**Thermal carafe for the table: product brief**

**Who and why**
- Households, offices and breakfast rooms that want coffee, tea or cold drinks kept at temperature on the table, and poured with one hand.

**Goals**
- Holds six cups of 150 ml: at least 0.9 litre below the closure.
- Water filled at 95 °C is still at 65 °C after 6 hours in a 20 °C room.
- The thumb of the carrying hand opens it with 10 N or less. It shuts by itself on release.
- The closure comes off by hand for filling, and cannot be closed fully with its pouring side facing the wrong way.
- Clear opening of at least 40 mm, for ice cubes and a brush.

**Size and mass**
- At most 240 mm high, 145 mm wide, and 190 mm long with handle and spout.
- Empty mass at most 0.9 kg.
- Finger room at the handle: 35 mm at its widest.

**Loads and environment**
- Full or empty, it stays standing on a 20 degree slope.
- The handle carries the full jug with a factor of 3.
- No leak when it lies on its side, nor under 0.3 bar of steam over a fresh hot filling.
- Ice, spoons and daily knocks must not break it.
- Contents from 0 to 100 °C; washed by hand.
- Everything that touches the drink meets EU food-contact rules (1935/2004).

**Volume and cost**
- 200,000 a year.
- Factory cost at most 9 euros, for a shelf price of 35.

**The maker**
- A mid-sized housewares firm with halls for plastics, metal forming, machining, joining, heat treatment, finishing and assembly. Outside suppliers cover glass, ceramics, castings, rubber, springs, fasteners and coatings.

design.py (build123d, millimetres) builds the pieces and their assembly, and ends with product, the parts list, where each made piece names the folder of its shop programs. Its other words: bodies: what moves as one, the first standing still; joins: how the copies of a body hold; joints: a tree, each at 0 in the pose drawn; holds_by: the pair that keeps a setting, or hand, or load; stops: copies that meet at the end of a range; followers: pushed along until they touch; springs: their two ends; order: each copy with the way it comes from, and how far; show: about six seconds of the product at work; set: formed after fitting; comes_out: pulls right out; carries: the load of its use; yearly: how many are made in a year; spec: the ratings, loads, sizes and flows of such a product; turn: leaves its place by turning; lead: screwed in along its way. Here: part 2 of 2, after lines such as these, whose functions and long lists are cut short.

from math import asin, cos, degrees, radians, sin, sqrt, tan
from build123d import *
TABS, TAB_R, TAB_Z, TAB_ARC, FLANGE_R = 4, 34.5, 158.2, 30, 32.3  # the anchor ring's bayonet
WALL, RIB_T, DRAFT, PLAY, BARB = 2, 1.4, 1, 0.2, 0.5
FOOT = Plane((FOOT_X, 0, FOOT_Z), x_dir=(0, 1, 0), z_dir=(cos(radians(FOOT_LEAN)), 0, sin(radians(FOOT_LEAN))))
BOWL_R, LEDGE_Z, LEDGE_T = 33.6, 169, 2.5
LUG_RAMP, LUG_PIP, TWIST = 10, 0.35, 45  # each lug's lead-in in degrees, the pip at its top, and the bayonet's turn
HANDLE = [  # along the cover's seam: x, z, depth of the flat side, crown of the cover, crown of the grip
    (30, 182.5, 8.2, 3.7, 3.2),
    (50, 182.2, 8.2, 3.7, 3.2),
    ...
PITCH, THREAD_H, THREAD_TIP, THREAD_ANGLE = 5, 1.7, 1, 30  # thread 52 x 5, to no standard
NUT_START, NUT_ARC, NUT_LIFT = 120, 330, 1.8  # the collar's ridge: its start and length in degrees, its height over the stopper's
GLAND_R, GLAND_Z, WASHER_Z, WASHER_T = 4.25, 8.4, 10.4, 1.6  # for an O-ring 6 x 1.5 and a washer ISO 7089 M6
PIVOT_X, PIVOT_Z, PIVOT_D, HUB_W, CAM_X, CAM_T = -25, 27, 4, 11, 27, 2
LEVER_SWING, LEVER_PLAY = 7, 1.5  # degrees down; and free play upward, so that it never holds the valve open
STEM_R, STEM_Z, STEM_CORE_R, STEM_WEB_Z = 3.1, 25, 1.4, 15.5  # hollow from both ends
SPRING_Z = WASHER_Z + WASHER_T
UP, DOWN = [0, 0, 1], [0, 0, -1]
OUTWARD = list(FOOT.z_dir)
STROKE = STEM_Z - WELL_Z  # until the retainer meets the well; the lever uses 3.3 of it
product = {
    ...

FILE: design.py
    "joins": [
        ["Anchor ring-1", "Outer shell-1", "weld"],  # spot welds
        ["Weld nut-1", "Handle bracket-1", "weld"],  # projection welds
        ["Handle bracket-1", "Outer shell-1", "weld"],  # laser, along both feet
        ["Liner bottom-1", "Liner-1", "weld"],  # laser, all round, at the liner's edge so that no crevice is left
        ["Liner-1", "Outer shell-1", "weld"],  # TIG edge weld round the mouth
        ["Getter clip-1", "Liner bottom-1", "weld"],  # spot welds
        ["Vacuum bottom-1", "Outer shell-1", "weld"],  # laser, all round the dish's edge
        ["Vacuum seal-1", "Vacuum bottom-1", "solder"],  # melted in the vacuum furnace at 500 C, which leaves the drawn steel hard
        ["Base cup-1", "Outer shell-1", "glue"],  # pushed up to the step in epoxy, which also keeps wash water out
        ["Handle cover-1", "Collar-1", "snap"],
        ["Lock ring-1", "Anchor ring-1", "snap"],  # the bayonet, whose tabs click in behind the pips
        ["Lock ring-1", "Collar-1", "weld"],  # ultrasonic, shear joint
        ["Stopper lid-1", "Stopper body-1", "weld"],  # ultrasonic, two shear joints in one plane
        ["Valve cap-1", "Valve-1", "weld"],  # ultrasonic, shear joint
        ["Dome-1", "Stopper body-1", "snap"],
    ],
    "joints": [
        {"name": "unscrew", "type": "screw", "on": "jug", "moves": "stopper", "at": [0, 0, LEDGE_Z], "axis": UP, "pitch": PITCH,
         "range": [0, NUT_START + NUT_ARC], "comes_out": True, "holds_by": ["Stopper gasket-1", "Collar-1"]},
        {"name": "press", "type": "hinge", "on": "stopper", "moves": "lever", "at": [PIVOT_X, 0, LEDGE_Z + PIVOT_Z], "axis": [0, 1, 0], "range": [-LEVER_PLAY, LEVER_SWING]},
        {"name": "lift", "type": "slide", "on": "stopper", "moves": "valve", "at": [0, 0, LEDGE_Z + GLAND_Z], "axis": UP, "range": [-STROKE, 0]},
    ],
    "stops": [
        {"joint": "unscrew", "at": 0, "between": ["Stopper body-1", "Collar-1"]},
        {"joint": "press", "at": -LEVER_PLAY, "between": ["Thumb lever-1", "Dome-1"]},
        {"joint": "press", "at": LEVER_SWING, "between": ["Thumb lever-1", "Dome-1"]},
    ],
    "followers": [{"joint": "lift", "between": ["Spring retainer-1", "Thumb lever-1"], "toward": 1}],
    "springs": [{"copy": "Valve spring-1", "from": ["stopper", [0, 0, LEDGE_Z + SPRING_Z]], "to": ["valve", [0, 0, LEDGE_Z + STEM_Z]]}],
    "order": [
        {"put": ["Outer shell-1"]},
        {"put": ["Anchor ring-1"], "from": UP, "travel": 20},
        {"group": "lug", "steps": [{"put": ["Handle bracket-1"]}, {"put": ["Weld nut-1"], "from": list(-FOOT.z_dir), "travel": 10}]},
        {"put": ["@lug"], "from": OUTWARD, "travel": 10},
        {"group": "inner", "steps": [
            {"put": ["Liner bottom-1"]},
            {"put": ["Getter-1"], "from": DOWN, "travel": 10},
            {"put": ["Getter clip-1"], "from": DOWN, "travel": 10},
            {"put": ["Liner-1"], "from": UP, "travel": 10},
        ]},
        {"put": ["@inner"], "from": DOWN, "travel": 160},
        {"put": ["Vacuum bottom-1"], "from": DOWN, "travel": 15},
        {"put": ["Vacuum seal-1"], "from": DOWN, "travel": 15},
        {"put": ["Base cup-1"], "from": DOWN, "travel": 25},
        {"put": ["Neck gasket-1"], "from": UP, "travel": 10},
        {"group": "top", "steps": [{"put": ["Collar-1"]}, {"put": ["Lock ring-1"], "from": DOWN, "travel": 15}, {"put": ["Handle cover-1"], "from": [1, 0, 0], "travel": 70}]},
        {"put": ["@top"], "turn": {"at": [0, 0, TAB_Z], "axis": UP, "angle": -TWIST}, "from": UP, "travel": 120},
        {"put": ["Handle washer-1"], "from": OUTWARD, "travel": 15},
        {"put": ["Handle screw-1"], "from": OUTWARD, "travel": 15},
        {"group": "plug", "steps": [
            {"put": ["Stopper body-1"]},
            {"put": ["Stopper lid-1"], "from": UP, "travel": 10},
            {"group": "poppet", "steps": [{"put": ["Valve-1"]}, {"put": ["Valve cap-1"], "from": DOWN, "travel": 10}, {"put": ["Valve seal-1"], "from": DOWN, "travel": 20}]},
            {"put": ["@poppet"], "from": DOWN, "travel": 50},
            {"put": ["Stem seal-1"], "from": UP, "travel": 25},
            {"put": ["Gland washer-1"], "from": UP, "travel": 25},
            {"put": ["Valve spring-1"], "from": UP, "travel": 25},
            {"put": ["Spring retainer-1"], "from": UP, "travel": 10},
            {"put": ["Stem screw-1"], "from": UP, "travel": 15},
            {"group": "cap", "steps": [{"put": ["Dome-1"]}, {"put": ["Thumb lever-1"], "path": [[0, 0, -4.6], [10, 0, 0], [60, 0, 9]]}]},
            {"put": ["@cap"], "from": UP, "travel": 15},
            {"put": ["Stopper gasket-1"], "from": DOWN, "travel": 25},
        ]},
        {"put": ["@plug"], "from": UP, "travel": 40, "lead": PITCH, "at": [0, 0, LEDGE_Z]},
    ],
    "carries": [{"on": ["Liner bottom-1"], "newtons": 10}],
    "spec": {
        "size": [167, 130, 212], "grams": 790, "celsius": [0, 100],
        "work": [{"drive": "press", "by": "finger", "out": "lift", "travel": 3}],
        "loads": [{"joint": "press", "newtons": 20}, {"on": "Collar-1", "newtons": 18, "way": UP, "at": [HANDLE[2][0], 0, HANDLE[2][1] - WALL]}],
        "flows": [{"of": "hot water", "bar": 0.3, "in": [0, 0, 100], "out": [-45, 0, 180], "open": {"press": LEVER_SWING}, "shut": {"press": 0}, "bore": 3}],  # steam over a hot filling; the ring gap round the disc
    },

    "show": [
        {"move": {"press": LEVER_SWING}, "seconds": 0.8},
        {"move": {"press": 0}, "seconds": 0.6},
        {"move": {"unscrew": NUT_START + NUT_ARC}, "seconds": 1.7},
        {"move": {"unscrew": 0}, "seconds": 1.7},
        {"move": {"press": LEVER_SWING}, "seconds": 0.7},
        {"move": {"press": 0}, "seconds": 0.5},
    ],
}
